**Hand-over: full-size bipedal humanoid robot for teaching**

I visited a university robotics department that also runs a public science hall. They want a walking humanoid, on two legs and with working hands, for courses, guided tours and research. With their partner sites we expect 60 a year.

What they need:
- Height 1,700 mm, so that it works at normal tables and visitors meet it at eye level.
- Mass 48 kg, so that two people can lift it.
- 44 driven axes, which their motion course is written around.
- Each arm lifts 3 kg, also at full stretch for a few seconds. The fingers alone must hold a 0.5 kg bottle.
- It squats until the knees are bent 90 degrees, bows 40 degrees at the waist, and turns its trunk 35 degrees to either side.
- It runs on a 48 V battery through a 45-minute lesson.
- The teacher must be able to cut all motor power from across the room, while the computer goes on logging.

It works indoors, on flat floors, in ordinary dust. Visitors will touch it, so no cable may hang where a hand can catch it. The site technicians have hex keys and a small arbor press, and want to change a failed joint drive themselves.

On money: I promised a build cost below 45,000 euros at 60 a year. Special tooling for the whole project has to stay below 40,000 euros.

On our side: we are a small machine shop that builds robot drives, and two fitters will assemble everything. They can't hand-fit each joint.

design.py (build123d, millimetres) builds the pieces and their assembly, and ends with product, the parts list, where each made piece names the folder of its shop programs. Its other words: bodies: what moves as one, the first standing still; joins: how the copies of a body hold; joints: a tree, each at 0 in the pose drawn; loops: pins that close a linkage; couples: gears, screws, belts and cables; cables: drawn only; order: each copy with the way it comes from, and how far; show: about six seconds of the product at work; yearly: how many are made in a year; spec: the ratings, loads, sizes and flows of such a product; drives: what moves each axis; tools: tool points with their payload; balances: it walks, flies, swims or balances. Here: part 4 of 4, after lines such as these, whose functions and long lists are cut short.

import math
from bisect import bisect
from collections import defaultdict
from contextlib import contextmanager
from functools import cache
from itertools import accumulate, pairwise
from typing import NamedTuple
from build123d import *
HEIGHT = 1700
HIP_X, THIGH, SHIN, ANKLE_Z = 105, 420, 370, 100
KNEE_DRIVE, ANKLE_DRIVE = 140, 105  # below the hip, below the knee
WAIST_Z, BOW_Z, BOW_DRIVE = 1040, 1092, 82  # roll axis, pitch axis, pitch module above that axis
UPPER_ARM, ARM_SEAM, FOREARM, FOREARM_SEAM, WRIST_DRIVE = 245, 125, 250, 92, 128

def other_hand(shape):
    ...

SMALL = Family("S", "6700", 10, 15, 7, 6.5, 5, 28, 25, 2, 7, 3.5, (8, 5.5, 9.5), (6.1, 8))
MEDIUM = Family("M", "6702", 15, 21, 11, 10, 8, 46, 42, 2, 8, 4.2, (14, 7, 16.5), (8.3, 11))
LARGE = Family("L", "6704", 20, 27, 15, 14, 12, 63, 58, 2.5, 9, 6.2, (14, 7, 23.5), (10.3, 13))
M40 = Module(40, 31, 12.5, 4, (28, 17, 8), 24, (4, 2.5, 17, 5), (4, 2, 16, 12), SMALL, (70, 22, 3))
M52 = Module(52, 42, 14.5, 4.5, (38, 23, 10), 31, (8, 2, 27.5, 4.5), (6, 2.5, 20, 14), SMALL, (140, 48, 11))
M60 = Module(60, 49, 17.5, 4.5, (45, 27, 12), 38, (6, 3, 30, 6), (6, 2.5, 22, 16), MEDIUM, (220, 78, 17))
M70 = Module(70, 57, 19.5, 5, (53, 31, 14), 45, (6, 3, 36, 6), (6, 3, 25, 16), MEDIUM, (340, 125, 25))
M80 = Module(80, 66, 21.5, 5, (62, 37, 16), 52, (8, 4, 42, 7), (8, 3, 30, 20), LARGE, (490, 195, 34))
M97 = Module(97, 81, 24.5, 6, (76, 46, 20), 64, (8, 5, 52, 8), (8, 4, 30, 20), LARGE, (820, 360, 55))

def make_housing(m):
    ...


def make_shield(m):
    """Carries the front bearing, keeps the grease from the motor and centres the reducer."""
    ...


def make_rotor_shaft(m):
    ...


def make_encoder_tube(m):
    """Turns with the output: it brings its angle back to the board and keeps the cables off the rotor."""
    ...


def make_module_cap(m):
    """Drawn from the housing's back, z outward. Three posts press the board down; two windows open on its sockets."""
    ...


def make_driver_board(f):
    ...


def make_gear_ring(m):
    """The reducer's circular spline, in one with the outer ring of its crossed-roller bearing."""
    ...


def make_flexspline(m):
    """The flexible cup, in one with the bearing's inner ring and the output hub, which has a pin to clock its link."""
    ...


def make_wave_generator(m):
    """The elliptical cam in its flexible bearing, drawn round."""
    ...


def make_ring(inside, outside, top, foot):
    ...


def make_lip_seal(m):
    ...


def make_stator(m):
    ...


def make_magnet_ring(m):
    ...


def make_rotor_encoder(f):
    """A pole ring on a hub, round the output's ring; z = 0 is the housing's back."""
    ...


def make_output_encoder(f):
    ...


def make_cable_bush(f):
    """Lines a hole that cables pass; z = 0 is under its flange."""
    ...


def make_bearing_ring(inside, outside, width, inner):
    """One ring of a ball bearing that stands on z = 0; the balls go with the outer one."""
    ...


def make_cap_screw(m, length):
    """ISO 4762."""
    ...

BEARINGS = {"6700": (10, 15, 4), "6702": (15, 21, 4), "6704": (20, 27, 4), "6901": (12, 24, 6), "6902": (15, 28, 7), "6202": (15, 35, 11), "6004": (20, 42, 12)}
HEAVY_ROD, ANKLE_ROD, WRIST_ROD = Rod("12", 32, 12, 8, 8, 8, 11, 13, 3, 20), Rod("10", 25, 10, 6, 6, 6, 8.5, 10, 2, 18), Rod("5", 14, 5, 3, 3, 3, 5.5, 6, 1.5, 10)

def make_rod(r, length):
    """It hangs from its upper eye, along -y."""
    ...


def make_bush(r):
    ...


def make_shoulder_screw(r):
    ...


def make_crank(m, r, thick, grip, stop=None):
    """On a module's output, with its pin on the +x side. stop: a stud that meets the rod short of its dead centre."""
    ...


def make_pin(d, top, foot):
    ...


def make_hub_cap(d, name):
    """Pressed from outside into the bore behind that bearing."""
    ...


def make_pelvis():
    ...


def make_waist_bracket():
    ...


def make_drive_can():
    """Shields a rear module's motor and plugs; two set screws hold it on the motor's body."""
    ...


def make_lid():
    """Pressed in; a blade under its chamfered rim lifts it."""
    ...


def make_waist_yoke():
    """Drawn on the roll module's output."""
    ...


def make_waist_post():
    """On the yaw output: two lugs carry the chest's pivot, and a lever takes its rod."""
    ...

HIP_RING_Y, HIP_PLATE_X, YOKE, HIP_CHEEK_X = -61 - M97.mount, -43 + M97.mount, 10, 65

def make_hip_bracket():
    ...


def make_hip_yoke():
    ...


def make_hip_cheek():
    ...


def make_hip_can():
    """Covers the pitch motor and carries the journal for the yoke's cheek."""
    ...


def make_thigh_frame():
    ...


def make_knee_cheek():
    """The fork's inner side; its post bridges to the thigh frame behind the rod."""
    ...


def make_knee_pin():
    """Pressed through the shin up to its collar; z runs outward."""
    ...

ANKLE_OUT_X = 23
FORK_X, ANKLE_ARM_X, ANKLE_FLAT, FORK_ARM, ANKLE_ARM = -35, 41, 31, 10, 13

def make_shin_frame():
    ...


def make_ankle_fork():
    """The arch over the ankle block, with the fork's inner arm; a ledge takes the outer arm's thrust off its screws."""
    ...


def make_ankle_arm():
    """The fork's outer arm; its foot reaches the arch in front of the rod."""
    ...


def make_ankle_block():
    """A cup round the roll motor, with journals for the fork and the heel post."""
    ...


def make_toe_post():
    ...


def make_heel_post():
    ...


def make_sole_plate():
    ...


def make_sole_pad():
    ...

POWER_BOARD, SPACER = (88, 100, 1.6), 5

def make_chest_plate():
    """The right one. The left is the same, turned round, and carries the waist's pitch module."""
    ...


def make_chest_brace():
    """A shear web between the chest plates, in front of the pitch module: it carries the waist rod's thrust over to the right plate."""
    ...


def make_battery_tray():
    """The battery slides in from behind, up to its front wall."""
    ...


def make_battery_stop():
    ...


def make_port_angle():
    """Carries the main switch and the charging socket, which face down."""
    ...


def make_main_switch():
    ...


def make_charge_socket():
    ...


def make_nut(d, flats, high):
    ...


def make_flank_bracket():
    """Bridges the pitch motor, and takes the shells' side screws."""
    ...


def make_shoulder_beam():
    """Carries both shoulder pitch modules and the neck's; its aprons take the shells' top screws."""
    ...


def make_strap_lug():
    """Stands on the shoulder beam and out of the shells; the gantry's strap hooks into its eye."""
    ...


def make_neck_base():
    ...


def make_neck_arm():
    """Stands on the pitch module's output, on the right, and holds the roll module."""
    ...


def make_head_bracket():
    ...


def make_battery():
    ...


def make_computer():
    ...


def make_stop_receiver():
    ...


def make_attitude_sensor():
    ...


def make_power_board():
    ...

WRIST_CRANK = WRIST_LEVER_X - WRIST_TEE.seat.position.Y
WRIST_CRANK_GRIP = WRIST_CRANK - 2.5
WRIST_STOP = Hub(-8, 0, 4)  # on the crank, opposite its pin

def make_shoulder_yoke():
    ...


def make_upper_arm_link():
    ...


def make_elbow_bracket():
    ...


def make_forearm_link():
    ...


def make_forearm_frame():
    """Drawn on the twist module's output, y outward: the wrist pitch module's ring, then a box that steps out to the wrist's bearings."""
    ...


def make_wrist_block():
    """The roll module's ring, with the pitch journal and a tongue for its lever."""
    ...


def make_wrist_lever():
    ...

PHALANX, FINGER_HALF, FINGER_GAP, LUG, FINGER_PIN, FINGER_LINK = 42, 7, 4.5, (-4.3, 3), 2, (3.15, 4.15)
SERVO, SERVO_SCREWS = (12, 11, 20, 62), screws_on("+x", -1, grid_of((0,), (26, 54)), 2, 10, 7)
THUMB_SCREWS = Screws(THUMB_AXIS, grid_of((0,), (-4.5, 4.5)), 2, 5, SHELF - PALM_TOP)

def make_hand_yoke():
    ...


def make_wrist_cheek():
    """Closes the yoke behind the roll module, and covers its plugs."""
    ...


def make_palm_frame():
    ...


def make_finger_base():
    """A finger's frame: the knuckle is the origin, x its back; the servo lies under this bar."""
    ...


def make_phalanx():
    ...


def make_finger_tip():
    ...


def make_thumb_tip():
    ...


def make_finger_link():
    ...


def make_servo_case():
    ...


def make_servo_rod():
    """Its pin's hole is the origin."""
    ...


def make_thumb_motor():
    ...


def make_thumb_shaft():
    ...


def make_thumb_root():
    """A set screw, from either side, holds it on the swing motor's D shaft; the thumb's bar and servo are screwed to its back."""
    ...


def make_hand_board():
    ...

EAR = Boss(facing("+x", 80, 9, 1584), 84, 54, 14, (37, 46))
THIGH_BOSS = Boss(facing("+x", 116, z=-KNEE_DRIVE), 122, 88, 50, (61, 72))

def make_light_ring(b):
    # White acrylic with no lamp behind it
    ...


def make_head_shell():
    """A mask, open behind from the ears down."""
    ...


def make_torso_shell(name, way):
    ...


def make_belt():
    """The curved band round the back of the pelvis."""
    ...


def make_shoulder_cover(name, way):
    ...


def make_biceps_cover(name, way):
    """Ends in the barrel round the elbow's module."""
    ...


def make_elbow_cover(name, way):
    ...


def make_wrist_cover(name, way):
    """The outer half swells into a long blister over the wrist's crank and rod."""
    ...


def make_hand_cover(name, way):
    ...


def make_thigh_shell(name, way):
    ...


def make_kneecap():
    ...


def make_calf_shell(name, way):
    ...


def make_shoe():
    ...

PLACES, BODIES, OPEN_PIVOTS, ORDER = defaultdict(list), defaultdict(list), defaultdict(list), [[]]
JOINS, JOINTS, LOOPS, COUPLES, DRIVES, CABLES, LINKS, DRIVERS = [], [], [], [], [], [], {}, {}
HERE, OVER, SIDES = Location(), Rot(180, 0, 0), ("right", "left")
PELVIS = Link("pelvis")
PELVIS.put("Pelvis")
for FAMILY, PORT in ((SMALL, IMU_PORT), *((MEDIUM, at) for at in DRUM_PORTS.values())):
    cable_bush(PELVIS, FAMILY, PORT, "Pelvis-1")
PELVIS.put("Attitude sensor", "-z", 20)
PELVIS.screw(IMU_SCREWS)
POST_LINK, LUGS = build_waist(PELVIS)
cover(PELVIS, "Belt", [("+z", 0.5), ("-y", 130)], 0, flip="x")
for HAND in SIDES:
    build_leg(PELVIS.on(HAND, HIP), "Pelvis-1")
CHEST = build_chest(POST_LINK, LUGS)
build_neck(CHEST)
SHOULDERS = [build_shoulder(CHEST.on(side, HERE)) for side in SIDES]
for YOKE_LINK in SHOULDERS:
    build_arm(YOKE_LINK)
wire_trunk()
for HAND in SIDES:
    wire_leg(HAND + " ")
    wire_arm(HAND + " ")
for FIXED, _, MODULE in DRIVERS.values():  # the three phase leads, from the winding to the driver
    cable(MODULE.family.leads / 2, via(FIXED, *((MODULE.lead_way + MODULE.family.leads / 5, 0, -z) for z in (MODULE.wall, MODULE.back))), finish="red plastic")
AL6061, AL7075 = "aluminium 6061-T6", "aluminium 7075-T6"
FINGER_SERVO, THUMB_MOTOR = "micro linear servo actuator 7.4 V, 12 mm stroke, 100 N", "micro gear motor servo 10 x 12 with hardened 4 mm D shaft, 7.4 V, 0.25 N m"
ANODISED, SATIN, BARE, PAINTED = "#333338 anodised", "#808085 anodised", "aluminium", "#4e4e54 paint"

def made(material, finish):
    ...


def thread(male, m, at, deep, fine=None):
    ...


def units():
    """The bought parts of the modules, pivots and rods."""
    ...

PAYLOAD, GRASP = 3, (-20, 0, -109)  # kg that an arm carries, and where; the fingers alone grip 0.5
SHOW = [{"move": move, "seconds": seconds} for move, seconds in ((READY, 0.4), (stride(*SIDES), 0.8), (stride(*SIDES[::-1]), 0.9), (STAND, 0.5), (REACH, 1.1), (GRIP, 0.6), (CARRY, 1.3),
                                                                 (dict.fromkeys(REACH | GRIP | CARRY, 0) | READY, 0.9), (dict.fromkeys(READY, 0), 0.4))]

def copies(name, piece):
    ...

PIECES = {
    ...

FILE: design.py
    "Knee pin": made("alloy steel 42CrMo4", "blackened steel"),
    "Heavy crank": made(AL7075, ANODISED),
    "Knee rod": made(AL7075, ANODISED),
    "Shin frame right": made(AL7075, ANODISED),
    "Shin frame left": made(AL7075, ANODISED),
    "Ankle fork": made(AL7075, ANODISED),
    "Ankle arm right": made(AL7075, ANODISED),
    "Ankle arm left": made(AL7075, ANODISED),
    "Ankle block": made(AL7075, ANODISED),
    "Ankle crank": made(AL7075, ANODISED),
    "Ankle rod": made("alloy steel 42CrMo4", "blackened steel"),
    "Toe post": made(AL7075, ANODISED),
    "Heel post": made(AL7075, ANODISED),
    "Sole plate": made(AL7075, ANODISED),
    "Sole pad": made("rubber NR", "black rubber"),
    "Chest plate": made(AL6061, ANODISED),
    "Chest brace": made(AL6061, ANODISED),
    "Battery tray": made(AL6061, ANODISED),
    "Battery stop": made(AL6061, ANODISED),
    "Port angle": made(AL6061, ANODISED),
    "Flank bracket": made(AL6061, ANODISED),
    "Waist rod": made(AL7075, ANODISED),
    "Shoulder beam": made(AL7075, ANODISED),
    "Strap lug": made(AL7075, ANODISED),
    "Neck base": made(AL6061, ANODISED),
    "Neck arm": made(AL6061, ANODISED),
    "Head bracket": made(AL6061, ANODISED),
    "Shoulder yoke": made(AL7075, ANODISED),
    "Upper arm link": made(AL7075, ANODISED),
    "Elbow bracket": made(AL7075, ANODISED),
    "Forearm link": made(AL7075, ANODISED),
    "Forearm frame": made(AL7075, ANODISED),
    "Wrist crank": made(AL7075, ANODISED),
    "Wrist rod": made("stainless steel 303", "stainless steel"),
    "Wrist block": made(AL7075, ANODISED),
    "Wrist lever": made(AL7075, ANODISED),
    "Hand yoke": made(AL7075, ANODISED),
    "Wrist cheek": made(AL6061, ANODISED),
    "Palm frame right": made(AL6061, ANODISED),
    "Palm frame left": made(AL6061, ANODISED),
    "Finger base": made(AL7075, ANODISED),
    "Phalanx": made(AL7075, ANODISED),
    "Finger link": made("stainless steel 304", "stainless steel"),
    "Thumb root": made(AL7075, ANODISED),
    "Finger tip": made("PA12", "#303034 plastic"),
    "Thumb tip": made("PA12", "#303034 plastic"),
    "Power board": made("FR4", "green plastic"),
    "Hand board": made("FR4", "green plastic"),
    "Head shell": made("PA12", PAINTED),
    "Belt": made("PA12", PAINTED),
    "Shoe": made("PA12", PAINTED),
    "Chest shell": made("ABS", PAINTED),
    "Back shell": made("ABS", PAINTED),
    "Shoulder front right": made("PA12", PAINTED),
    "Shoulder front left": made("PA12", PAINTED),
    "Shoulder back right": made("PA12", PAINTED),
    "Shoulder back left": made("PA12", PAINTED),
    "Biceps outer right": made("PA12", PAINTED),
    "Biceps outer left": made("PA12", PAINTED),
    "Biceps inner right": made("PA12", PAINTED),
    "Biceps inner left": made("PA12", PAINTED),
    "Elbow outer right": made("PA12", PAINTED),
    "Elbow outer left": made("PA12", PAINTED),
    "Elbow inner right": made("PA12", PAINTED),
    "Elbow inner left": made("PA12", PAINTED),
    "Rod cover right": made("PA12", PAINTED),
    "Rod cover left": made("PA12", PAINTED),
    "Wrist shell right": made("PA12", PAINTED),
    "Wrist shell left": made("PA12", PAINTED),
    "Hand back right": made("PA12", PAINTED),
    "Hand back left": made("PA12", PAINTED),
    "Palm cover right": made("PA12", PAINTED),
    "Palm cover left": made("PA12", PAINTED),
    "Thigh outer right": made("PA12", PAINTED),
    "Thigh outer left": made("PA12", PAINTED),
    "Thigh inner right": made("PA12", PAINTED),
    "Thigh inner left": made("PA12", PAINTED),
    "Calf outer right": made("PA12", PAINTED),
    "Calf outer left": made("PA12", PAINTED),
    "Calf inner right": made("PA12", PAINTED),
    "Calf inner left": made("PA12", PAINTED),
    "Kneecap right": made("PA12", PAINTED),
    "Kneecap left": made("PA12", PAINTED),
    "Thigh ring": made("acrylic", "white plastic"),
    "Small ring": made("acrylic", "white plastic"),
    "Battery": {"bought": "lithium-ion battery pack 48 V 10 Ah in a case, with protection board, thermistor, switch input and keyed XT60 outlet", "material": "ABS", "finish": "black plastic", "grams": 2300},
    "Rubber foot": {"bought": "FOOT 8x3"},
    "Main switch": {"bought": "latching push switch 12 mm, 60 V 2 A", "material": "aluminium", "finish": "black paint", "grams": 7, "threads": [thread(True, 12, (0, 0, 0), 10, 0.75)]},
    "Switch nut": {"bought": "panel nut M12 x 0.75", "material": "brass", "finish": "steel", "threads": [thread(False, 12, (0, 0, 2), 2, 0.75)]},
    "Charge socket": {"bought": "JACK 5.5x2.1"},
    "Socket nut": {"bought": "ISO4035 M8x1"},
    "Computer": {"bought": "embedded AI computer 8 GB 12 V 25 W with heat sink, CAN, 4 USB and Ethernet", "material": "aluminium", "finish": "black paint", "grams": 380},
    "Stop receiver": {"bought": "radio emergency stop receiver 12 V with relay contact", "material": "ABS", "finish": "yellow plastic", "grams": 50},
    "Attitude sensor": {"bought": "attitude sensor (IMU) 5 V", "material": "aluminium", "finish": "red paint", "grams": 18},
    "Servo case": {"bought": FINGER_SERVO, "material": "aluminium", "finish": "black paint", "grams": 19, "threads": [{**thread(False, 2, (-1, 0, z), 0), "to": [-4.6, 0, z]} for _, z in SERVO_SCREWS.spots]},
    "Servo rod": {"bought": FINGER_SERVO, "material": "steel", "finish": "steel", "grams": 3},
    "Thumb motor": {"bought": THUMB_MOTOR, "material": "steel", "finish": "black paint", "grams": 13, "threads": [thread(False, 2, (*p, 0), 2.8) for p in THUMB_SCREWS.spots]},
    "Thumb shaft": {"bought": THUMB_MOTOR, "material": "steel", "finish": "steel"},
    "Grooved pin 2x8": {"bought": "hardened pin 2 x 8, grooved at one end", "material": "alloy steel 42CrMo4", "finish": "steel"},
    "Grooved pin 2x14": {"bought": "hardened pin 2 x 14, grooved at one end", "material": "alloy steel 42CrMo4", "finish": "steel"},
    "Centre-grooved pin 2x14": {"bought": "hardened pin 2 x 14, grooved in the middle", "material": "alloy steel 42CrMo4", "finish": "steel"},
    "Insert M3": {"bought": "INSERT M3x4"},
    "Spacer": {"bought": "nylon spacer 3.2 x 6 x 5", "material": "PA6", "finish": "white plastic"},
} | units()

if __name__ == "__main__":
    assembly = Compound(children=[
        *copies("Housing 40", make_housing(M40)),  # Housing 40
        *copies("Shield 40", make_shield(M40)),  # Shield 40
        *copies("Rotor shaft 40", make_rotor_shaft(M40)),  # Rotor shaft 40
        *copies("Encoder tube 40", make_encoder_tube(M40)),  # Encoder tube 40
        *copies("Module cap 40", make_module_cap(M40)),  # Module cap 40
        *copies("Gear ring 40", make_gear_ring(M40)),  # Gear ring 40
        *copies("Flexspline 40", make_flexspline(M40)),  # Flexspline 40
        *copies("Wave generator 40", make_wave_generator(M40)),  # Wave generator 40
        *copies("Stator 40", make_stator(M40)),  # Stator 40
        *copies("Magnet ring 40", make_magnet_ring(M40)),  # Magnet ring 40
        *copies("Lip seal 40", make_lip_seal(M40)),  # Lip seal 40
        *copies("Housing 52", make_housing(M52)),  # Housing 52
        *copies("Shield 52", make_shield(M52)),  # Shield 52
        *copies("Rotor shaft 52", make_rotor_shaft(M52)),  # Rotor shaft 52
        *copies("Encoder tube 52", make_encoder_tube(M52)),  # Encoder tube 52
        *copies("Module cap 52", make_module_cap(M52)),  # Module cap 52
        *copies("Gear ring 52", make_gear_ring(M52)),  # Gear ring 52
        *copies("Flexspline 52", make_flexspline(M52)),  # Flexspline 52
        *copies("Wave generator 52", make_wave_generator(M52)),  # Wave generator 52
        *copies("Stator 52", make_stator(M52)),  # Stator 52
        *copies("Magnet ring 52", make_magnet_ring(M52)),  # Magnet ring 52
        *copies("Lip seal 52", make_lip_seal(M52)),  # Lip seal 52
        *copies("Housing 60", make_housing(M60)),  # Housing 60
        *copies("Shield 60", make_shield(M60)),  # Shield 60
        *copies("Rotor shaft 60", make_rotor_shaft(M60)),  # Rotor shaft 60
        *copies("Encoder tube 60", make_encoder_tube(M60)),  # Encoder tube 60
        *copies("Module cap 60", make_module_cap(M60)),  # Module cap 60
        *copies("Gear ring 60", make_gear_ring(M60)),  # Gear ring 60
        *copies("Flexspline 60", make_flexspline(M60)),  # Flexspline 60
        *copies("Wave generator 60", make_wave_generator(M60)),  # Wave generator 60
        *copies("Stator 60", make_stator(M60)),  # Stator 60
        *copies("Magnet ring 60", make_magnet_ring(M60)),  # Magnet ring 60
        *copies("Lip seal 60", make_lip_seal(M60)),  # Lip seal 60
        *copies("Housing 70", make_housing(M70)),  # Housing 70
        *copies("Shield 70", make_shield(M70)),  # Shield 70
        *copies("Rotor shaft 70", make_rotor_shaft(M70)),  # Rotor shaft 70
        *copies("Encoder tube 70", make_encoder_tube(M70)),  # Encoder tube 70
        *copies("Module cap 70", make_module_cap(M70)),  # Module cap 70
        *copies("Gear ring 70", make_gear_ring(M70)),  # Gear ring 70
        *copies("Flexspline 70", make_flexspline(M70)),  # Flexspline 70
        *copies("Wave generator 70", make_wave_generator(M70)),  # Wave generator 70
        *copies("Stator 70", make_stator(M70)),  # Stator 70
        *copies("Magnet ring 70", make_magnet_ring(M70)),  # Magnet ring 70
        *copies("Lip seal 70", make_lip_seal(M70)),  # Lip seal 70
        *copies("Housing 80", make_housing(M80)),  # Housing 80
        *copies("Shield 80", make_shield(M80)),  # Shield 80
        *copies("Rotor shaft 80", make_rotor_shaft(M80)),  # Rotor shaft 80
        *copies("Encoder tube 80", make_encoder_tube(M80)),  # Encoder tube 80
        *copies("Module cap 80", make_module_cap(M80)),  # Module cap 80
        *copies("Gear ring 80", make_gear_ring(M80)),  # Gear ring 80
        *copies("Flexspline 80", make_flexspline(M80)),  # Flexspline 80
        *copies("Wave generator 80", make_wave_generator(M80)),  # Wave generator 80
        *copies("Stator 80", make_stator(M80)),  # Stator 80
        *copies("Magnet ring 80", make_magnet_ring(M80)),  # Magnet ring 80
        *copies("Lip seal 80", make_lip_seal(M80)),  # Lip seal 80
        *copies("Housing 97", make_housing(M97)),  # Housing 97
        *copies("Shield 97", make_shield(M97)),  # Shield 97
        *copies("Rotor shaft 97", make_rotor_shaft(M97)),  # Rotor shaft 97
        *copies("Encoder tube 97", make_encoder_tube(M97)),  # Encoder tube 97
        *copies("Module cap 97", make_module_cap(M97)),  # Module cap 97
        *copies("Gear ring 97", make_gear_ring(M97)),  # Gear ring 97
        *copies("Flexspline 97", make_flexspline(M97)),  # Flexspline 97
        *copies("Wave generator 97", make_wave_generator(M97)),  # Wave generator 97
        *copies("Stator 97", make_stator(M97)),  # Stator 97
        *copies("Magnet ring 97", make_magnet_ring(M97)),  # Magnet ring 97
        *copies("Lip seal 97", make_lip_seal(M97)),  # Lip seal 97
        *copies("Driver board S", make_driver_board(SMALL)),  # Driver board S
        *copies("Cable bush S", make_cable_bush(SMALL)),  # Cable bush S
        *copies("Rotor encoder S", make_rotor_encoder(SMALL)),  # Rotor encoder S
        *copies("Output encoder S", make_output_encoder(SMALL)),  # Output encoder S
        *copies("Driver board M", make_driver_board(MEDIUM)),  # Driver board M
        *copies("Cable bush M", make_cable_bush(MEDIUM)),  # Cable bush M
        *copies("Rotor encoder M", make_rotor_encoder(MEDIUM)),  # Rotor encoder M
        *copies("Output encoder M", make_output_encoder(MEDIUM)),  # Output encoder M
        *copies("Driver board L", make_driver_board(LARGE)),  # Driver board L
        *copies("Cable bush L", make_cable_bush(LARGE)),  # Cable bush L
        *copies("Rotor encoder L", make_rotor_encoder(LARGE)),  # Rotor encoder L
        *copies("Output encoder L", make_output_encoder(LARGE)),  # Output encoder L
        *copies("Bearing 6700 outer", make_bearing_ring(*BEARINGS["6700"], inner=False)),  # Bearing 6700 outer
        *copies("Bearing 6700 inner", make_bearing_ring(*BEARINGS["6700"], inner=True)),  # Bearing 6700 inner
        *copies("Bearing 6702 outer", make_bearing_ring(*BEARINGS["6702"], inner=False)),  # Bearing 6702 outer
        *copies("Bearing 6702 inner", make_bearing_ring(*BEARINGS["6702"], inner=True)),  # Bearing 6702 inner
        *copies("Bearing 6704 outer", make_bearing_ring(*BEARINGS["6704"], inner=False)),  # Bearing 6704 outer
        *copies("Bearing 6704 inner", make_bearing_ring(*BEARINGS["6704"], inner=True)),  # Bearing 6704 inner
        *copies("Bearing 6901 outer", make_bearing_ring(*BEARINGS["6901"], inner=False)),  # Bearing 6901 outer
        *copies("Bearing 6901 inner", make_bearing_ring(*BEARINGS["6901"], inner=True)),  # Bearing 6901 inner
        *copies("Bearing 6902 outer", make_bearing_ring(*BEARINGS["6902"], inner=False)),  # Bearing 6902 outer
        *copies("Bearing 6902 inner", make_bearing_ring(*BEARINGS["6902"], inner=True)),  # Bearing 6902 inner
        *copies("Bearing 6202 outer", make_bearing_ring(*BEARINGS["6202"], inner=False)),  # Bearing 6202 outer
        *copies("Bearing 6202 inner", make_bearing_ring(*BEARINGS["6202"], inner=True)),  # Bearing 6202 inner
        *copies("Bearing 6004 outer", make_bearing_ring(*BEARINGS["6004"], inner=False)),  # Bearing 6004 outer
        *copies("Bearing 6004 inner", make_bearing_ring(*BEARINGS["6004"], inner=True)),  # Bearing 6004 inner
        *copies("Bush 12", make_bush(HEAVY_ROD)),  # Bush 12
        *copies("Shoulder screw 12", make_shoulder_screw(HEAVY_ROD)),  # Shoulder screw 12
        *copies("Bush 10", make_bush(ANKLE_ROD)),  # Bush 10
        *copies("Shoulder screw 10", make_shoulder_screw(ANKLE_ROD)),  # Shoulder screw 10
        *copies("Bush 5", make_bush(WRIST_ROD)),  # Bush 5
        *copies("Shoulder screw 5", make_shoulder_screw(WRIST_ROD)),  # Shoulder screw 5
        *copies("Set screw M3x4", make_pin(3, 0, -4)),  # Set screw M3x4
        *copies("Set screw M3x5", make_pin(3, 0, -5)),  # Set screw M3x5
        *copies("Hub cap 36", make_hub_cap(36, "6902")),  # Hub cap 36
        *copies("Hub cap 46", make_hub_cap(46, "6004")),  # Hub cap 46
        *copies("Pelvis", make_pelvis()),  # Pelvis
        *copies("Waist bracket", make_waist_bracket()),  # Waist bracket
        *copies("Drive can", make_drive_can()),  # Drive can
        *copies("Lid", make_lid()),  # Lid
        *copies("Waist yoke", make_waist_yoke()),  # Waist yoke
        *copies("Waist post", make_waist_post()),  # Waist post
        *copies("Hip bracket", make_hip_bracket()),  # Hip bracket
        *copies("Hip yoke", make_hip_yoke()),  # Hip yoke
        *copies("Hip cheek", make_hip_cheek()),  # Hip cheek
        *copies("Hip can", make_hip_can()),  # Hip can
        *copies("Thigh frame right", make_thigh_frame()),  # Thigh frame right
        *copies("Thigh frame left", other_hand(make_thigh_frame())),  # Thigh frame left
        *copies("Knee cheek right", make_knee_cheek()),  # Knee cheek right
        *copies("Knee cheek left", other_hand(make_knee_cheek())),  # Knee cheek left
        *copies("Knee pin", make_knee_pin()),  # Knee pin
        *copies("Heavy crank", make_crank(M97, HEAVY_ROD, YOKE, 4.5)),  # Heavy crank
        *copies("Knee rod", make_rod(HEAVY_ROD, THIGH - KNEE_DRIVE)),  # Knee rod
        *copies("Shin frame right", make_shin_frame()),  # Shin frame right
        *copies("Shin frame left", other_hand(make_shin_frame())),  # Shin frame left
        *copies("Ankle fork", make_ankle_fork()),  # Ankle fork
        *copies("Ankle arm right", make_ankle_arm()),  # Ankle arm right
        *copies("Ankle arm left", other_hand(make_ankle_arm())),  # Ankle arm left
        *copies("Ankle block", make_ankle_block()),  # Ankle block
        *copies("Ankle crank", make_crank(M80, ANKLE_ROD, ANKLE_FLAT - ANKLE_OUT_X, 3.8)),  # Ankle crank
        *copies("Ankle rod", make_rod(ANKLE_ROD, SHIN - ANKLE_DRIVE)),  # Ankle rod
        *copies("Toe post", make_toe_post()),  # Toe post
        *copies("Heel post", make_heel_post()),  # Heel post
        *copies("Sole plate", make_sole_plate()),  # Sole plate
        *copies("Sole pad", make_sole_pad()),  # Sole pad
        *copies("Chest plate", make_chest_plate()),  # Chest plate
        *copies("Chest brace", make_chest_brace()),  # Chest brace
        *copies("Battery tray", make_battery_tray()),  # Battery tray
        *copies("Battery stop", make_battery_stop()),  # Battery stop
        *copies("Port angle", make_port_angle()),  # Port angle
        *copies("Flank bracket", make_flank_bracket()),  # Flank bracket
        *copies("Waist rod", make_rod(HEAVY_ROD, BOW_DRIVE)),  # Waist rod
        *copies("Shoulder beam", make_shoulder_beam()),  # Shoulder beam
        *copies("Strap lug", make_strap_lug()),  # Strap lug
        *copies("Neck base", make_neck_base()),  # Neck base
        *copies("Neck arm", make_neck_arm()),  # Neck arm
        *copies("Head bracket", make_head_bracket()),  # Head bracket
        *copies("Shoulder yoke", make_shoulder_yoke()),  # Shoulder yoke
        *copies("Upper arm link", make_upper_arm_link()),  # Upper arm link
        *copies("Elbow bracket", make_elbow_bracket()),  # Elbow bracket
        *copies("Forearm link", make_forearm_link()),  # Forearm link
        *copies("Forearm frame", make_forearm_frame()),  # Forearm frame
        *copies("Wrist crank", make_crank(M52, WRIST_ROD, WRIST_CRANK, WRIST_CRANK_GRIP, WRIST_STOP)),  # Wrist crank
        *copies("Wrist rod", make_rod(WRIST_ROD, FOREARM - WRIST_DRIVE)),  # Wrist rod
        *copies("Wrist block", make_wrist_block()),  # Wrist block
        *copies("Wrist lever", make_wrist_lever()),  # Wrist lever
        *copies("Hand yoke", make_hand_yoke()),  # Hand yoke
        *copies("Wrist cheek", make_wrist_cheek()),  # Wrist cheek
        *copies("Palm frame right", make_palm_frame()),  # Palm frame right
        *copies("Palm frame left", other_hand(make_palm_frame())),  # Palm frame left
        *copies("Finger base", make_finger_base()),  # Finger base
        *copies("Phalanx", make_phalanx()),  # Phalanx
        *copies("Finger link", make_finger_link()),  # Finger link
        *copies("Thumb root", make_thumb_root()),  # Thumb root
        *copies("Finger tip", make_finger_tip()),  # Finger tip
        *copies("Thumb tip", make_thumb_tip()),  # Thumb tip
        *copies("Power board", make_power_board()),  # Power board
        *copies("Hand board", make_hand_board()),  # Hand board
        *copies("Head shell", make_head_shell()),  # Head shell
        *copies("Belt", make_belt()),  # Belt
        *copies("Shoe", make_shoe()),  # Shoe
        *copies("Chest shell", make_torso_shell("Chest shell", 1)),  # Chest shell
        *copies("Back shell", make_torso_shell("Back shell", -1)),  # Back shell
        *copies("Shoulder front right", make_shoulder_cover("Shoulder front", 1)),  # Shoulder front right
        *copies("Shoulder front left", other_hand(make_shoulder_cover("Shoulder front", 1))),  # Shoulder front left
        *copies("Shoulder back right", make_shoulder_cover("Shoulder back", -1)),  # Shoulder back right
        *copies("Shoulder back left", other_hand(make_shoulder_cover("Shoulder back", -1))),  # Shoulder back left
        *copies("Biceps outer right", make_biceps_cover("Biceps outer", 1)),  # Biceps outer right
        *copies("Biceps outer left", other_hand(make_biceps_cover("Biceps outer", 1))),  # Biceps outer left
        *copies("Biceps inner right", make_biceps_cover("Biceps inner", -1)),  # Biceps inner right
        *copies("Biceps inner left", other_hand(make_biceps_cover("Biceps inner", -1))),  # Biceps inner left
        *copies("Elbow outer right", make_elbow_cover("Elbow outer", 1)),  # Elbow outer right
        *copies("Elbow outer left", other_hand(make_elbow_cover("Elbow outer", 1))),  # Elbow outer left
        *copies("Elbow inner right", make_elbow_cover("Elbow inner", -1)),  # Elbow inner right
        *copies("Elbow inner left", other_hand(make_elbow_cover("Elbow inner", -1))),  # Elbow inner left
        *copies("Rod cover right", make_wrist_cover("Rod cover", 1)),  # Rod cover right
        *copies("Rod cover left", other_hand(make_wrist_cover("Rod cover", 1))),  # Rod cover left
        *copies("Wrist shell right", make_wrist_cover("Wrist shell", -1)),  # Wrist shell right
        *copies("Wrist shell left", other_hand(make_wrist_cover("Wrist shell", -1))),  # Wrist shell left
        *copies("Hand back right", make_hand_cover("Hand back", 1)),  # Hand back right
        *copies("Hand back left", other_hand(make_hand_cover("Hand back", 1))),  # Hand back left
        *copies("Palm cover right", make_hand_cover("Palm cover", -1)),  # Palm cover right
        *copies("Palm cover left", other_hand(make_hand_cover("Palm cover", -1))),  # Palm cover left
        *copies("Thigh outer right", make_thigh_shell("Thigh outer", 1)),  # Thigh outer right
        *copies("Thigh outer left", other_hand(make_thigh_shell("Thigh outer", 1))),  # Thigh outer left
        *copies("Thigh inner right", make_thigh_shell("Thigh inner", -1)),  # Thigh inner right
        *copies("Thigh inner left", other_hand(make_thigh_shell("Thigh inner", -1))),  # Thigh inner left
        *copies("Calf outer right", make_calf_shell("Calf outer", 1)),  # Calf outer right
        *copies("Calf outer left", other_hand(make_calf_shell("Calf outer", 1))),  # Calf outer left
        *copies("Calf inner right", make_calf_shell("Calf inner", -1)),  # Calf inner right
        *copies("Calf inner left", other_hand(make_calf_shell("Calf inner", -1))),  # Calf inner left
        *copies("Kneecap right", make_kneecap()),  # Kneecap right
        *copies("Kneecap left", other_hand(make_kneecap())),  # Kneecap left
        *copies("Thigh ring", make_light_ring(THIGH_BOSS)),  # Thigh ring
        *copies("Small ring", make_light_ring(EAR)),  # Small ring
        *copies("Battery", make_battery()),  # Battery
        *copies("Rubber foot", make_pin(8, 0, -3)),  # Rubber foot
        *copies("Main switch", make_main_switch()),  # Main switch
        *copies("Switch nut", make_nut(12, 14, 2)),  # Switch nut
        *copies("Charge socket", make_charge_socket()),  # Charge socket
        *copies("Socket nut", make_nut(8, 13, 4)),  # Socket nut
        *copies("Computer", make_computer()),  # Computer
        *copies("Stop receiver", make_stop_receiver()),  # Stop receiver
        *copies("Attitude sensor", make_attitude_sensor()),  # Attitude sensor
        *copies("Servo case", make_servo_case()),  # Servo case
        *copies("Servo rod", make_servo_rod()),  # Servo rod
        *copies("Thumb motor", make_thumb_motor()),  # Thumb motor
        *copies("Thumb shaft", make_thumb_shaft()),  # Thumb shaft
        *copies("Grooved pin 2x8", make_pin(FINGER_PIN, 8, 0)),  # Grooved pin 2x8
        *copies("Grooved pin 2x14", make_pin(FINGER_PIN, 14, 0)),  # Grooved pin 2x14
        *copies("Centre-grooved pin 2x14", make_pin(FINGER_PIN, 14, 0)),  # Centre-grooved pin 2x14
        *copies("Insert M3", make_ring(3, 4, 0, -4)),  # Insert M3
        *copies("Spacer", make_ring(3.2, 6, 0, -SPACER)),  # Spacer
        *copies("Screw M2x5", make_cap_screw(2, 5)),  # Screw M2x5
        *copies("Screw M2x8", make_cap_screw(2, 8)),  # Screw M2x8
        *copies("Screw M2x10", make_cap_screw(2, 10)),  # Screw M2x10
        *copies("Screw M2x12", make_cap_screw(2, 12)),  # Screw M2x12
        *copies("Screw M2x16", make_cap_screw(2, 16)),  # Screw M2x16
        *copies("Screw M2x20", make_cap_screw(2, 20)),  # Screw M2x20
        *copies("Screw M2.5x6", make_cap_screw(2.5, 6)),  # Screw M2.5x6
        *copies("Screw M2.5x10", make_cap_screw(2.5, 10)),  # Screw M2.5x10
        *copies("Screw M2.5x14", make_cap_screw(2.5, 14)),  # Screw M2.5x14
        *copies("Screw M2.5x16", make_cap_screw(2.5, 16)),  # Screw M2.5x16
        *copies("Screw M2.5x20", make_cap_screw(2.5, 20)),  # Screw M2.5x20
        *copies("Screw M2.5x22", make_cap_screw(2.5, 22)),  # Screw M2.5x22
        *copies("Screw M3x8", make_cap_screw(3, 8)),  # Screw M3x8
        *copies("Screw M3x10", make_cap_screw(3, 10)),  # Screw M3x10
        *copies("Screw M3x12", make_cap_screw(3, 12)),  # Screw M3x12
        *copies("Screw M3x14", make_cap_screw(3, 14)),  # Screw M3x14
        *copies("Screw M3x16", make_cap_screw(3, 16)),  # Screw M3x16
        *copies("Screw M3x20", make_cap_screw(3, 20)),  # Screw M3x20
        *copies("Screw M3x25", make_cap_screw(3, 25)),  # Screw M3x25
        *copies("Screw M3x30", make_cap_screw(3, 30)),  # Screw M3x30
        *copies("Screw M4x10", make_cap_screw(4, 10)),  # Screw M4x10
        *copies("Screw M4x14", make_cap_screw(4, 14)),  # Screw M4x14
        *copies("Screw M4x16", make_cap_screw(4, 16)),  # Screw M4x16
        *copies("Screw M4x20", make_cap_screw(4, 20)),  # Screw M4x20
        *copies("Screw M4x30", make_cap_screw(4, 30)),  # Screw M4x30
        *copies("Screw M5x12", make_cap_screw(5, 12)),  # Screw M5x12
        *copies("Screw M5x14", make_cap_screw(5, 14)),  # Screw M5x14
        *copies("Screw M5x20", make_cap_screw(5, 20)),  # Screw M5x20
        *copies("Screw M5x30", make_cap_screw(5, 30)),  # Screw M5x30
        *copies("Screw M6x50", make_cap_screw(6, 50)),  # Screw M6x50
    ])

product = {
    "name": "T170A humanoid robot",
    "yearly": 60,
    "pieces": {name: piece if "bought" in piece else {"folder": name.lower().replace(" ", "_"), **piece} for name, piece in PIECES.items() if name in PLACES},
    "bodies": dict(BODIES),
    "joins": JOINS,
    "joints": JOINTS,
    "loops": LOOPS,
    "couples": COUPLES,
    "drives": DRIVES,
    "tools": [{"on": f"Palm frame {side}-1", "at": LINKS[side + " hand"].point(*GRASP), "payload_kg": PAYLOAD} for side in SIDES],
    "balances": True,
    # Rails. 48 V, 30 A: battery, main fuse, stop relay, then six fused buses (legs 15 A each, waist 10 A, arms 5 A, neck 3 A), each with its CAN pair from the computer.
    # The main switch works the battery's own protection board, through which the charging socket also feeds it (54.6 V, 2 A).
    # The hand boards end the arms' CAN pairs; the other four end in a plug of 120 ohms in their last socket, which isn't drawn
    # 12 V, 3 A: a converter on the power board, ahead of the relay, for the computer and the stop receiver. 5 V: the computer's USB, for the attitude sensor.
    # 7.4 V, 3 A: a converter on each hand board, for its five finger servos and the thumb's swing motor, each on a three-core lead.
    # Each of the 32 modules has its own driver, which takes the bus in at one socket and passes it on from the other: board L for the 80 and 97 modules, M for 60 and 70, S for 40 and 52.
    # The driver makes its own 3.3 V, feeds the stator by three phase leads, and reads both encoder rings with sensors on its underside. There are no brakes and no fans.
    # Stop: the radio receiver's contact feeds the relay's coil; when it opens, all six buses are cut and the computer stays on.
    # When it closes, a resistor fills the buses' capacitors before the relay follows. A clamp behind the relay burns braking energy from 58 V on.
    "cables": CABLES,
    "order": ORDER[0],
    "show": SHOW,
    "spec": {"size": [None, None, HEIGHT], "grams": 48000, "volts": 48,
             "loads": [{"on": f"Palm frame {side}-1", "newtons": 10 * PAYLOAD, "way": [0, 0, -1], "at": LINKS[side + " hand"].point(*GRASP)} for side in SIDES]},
}
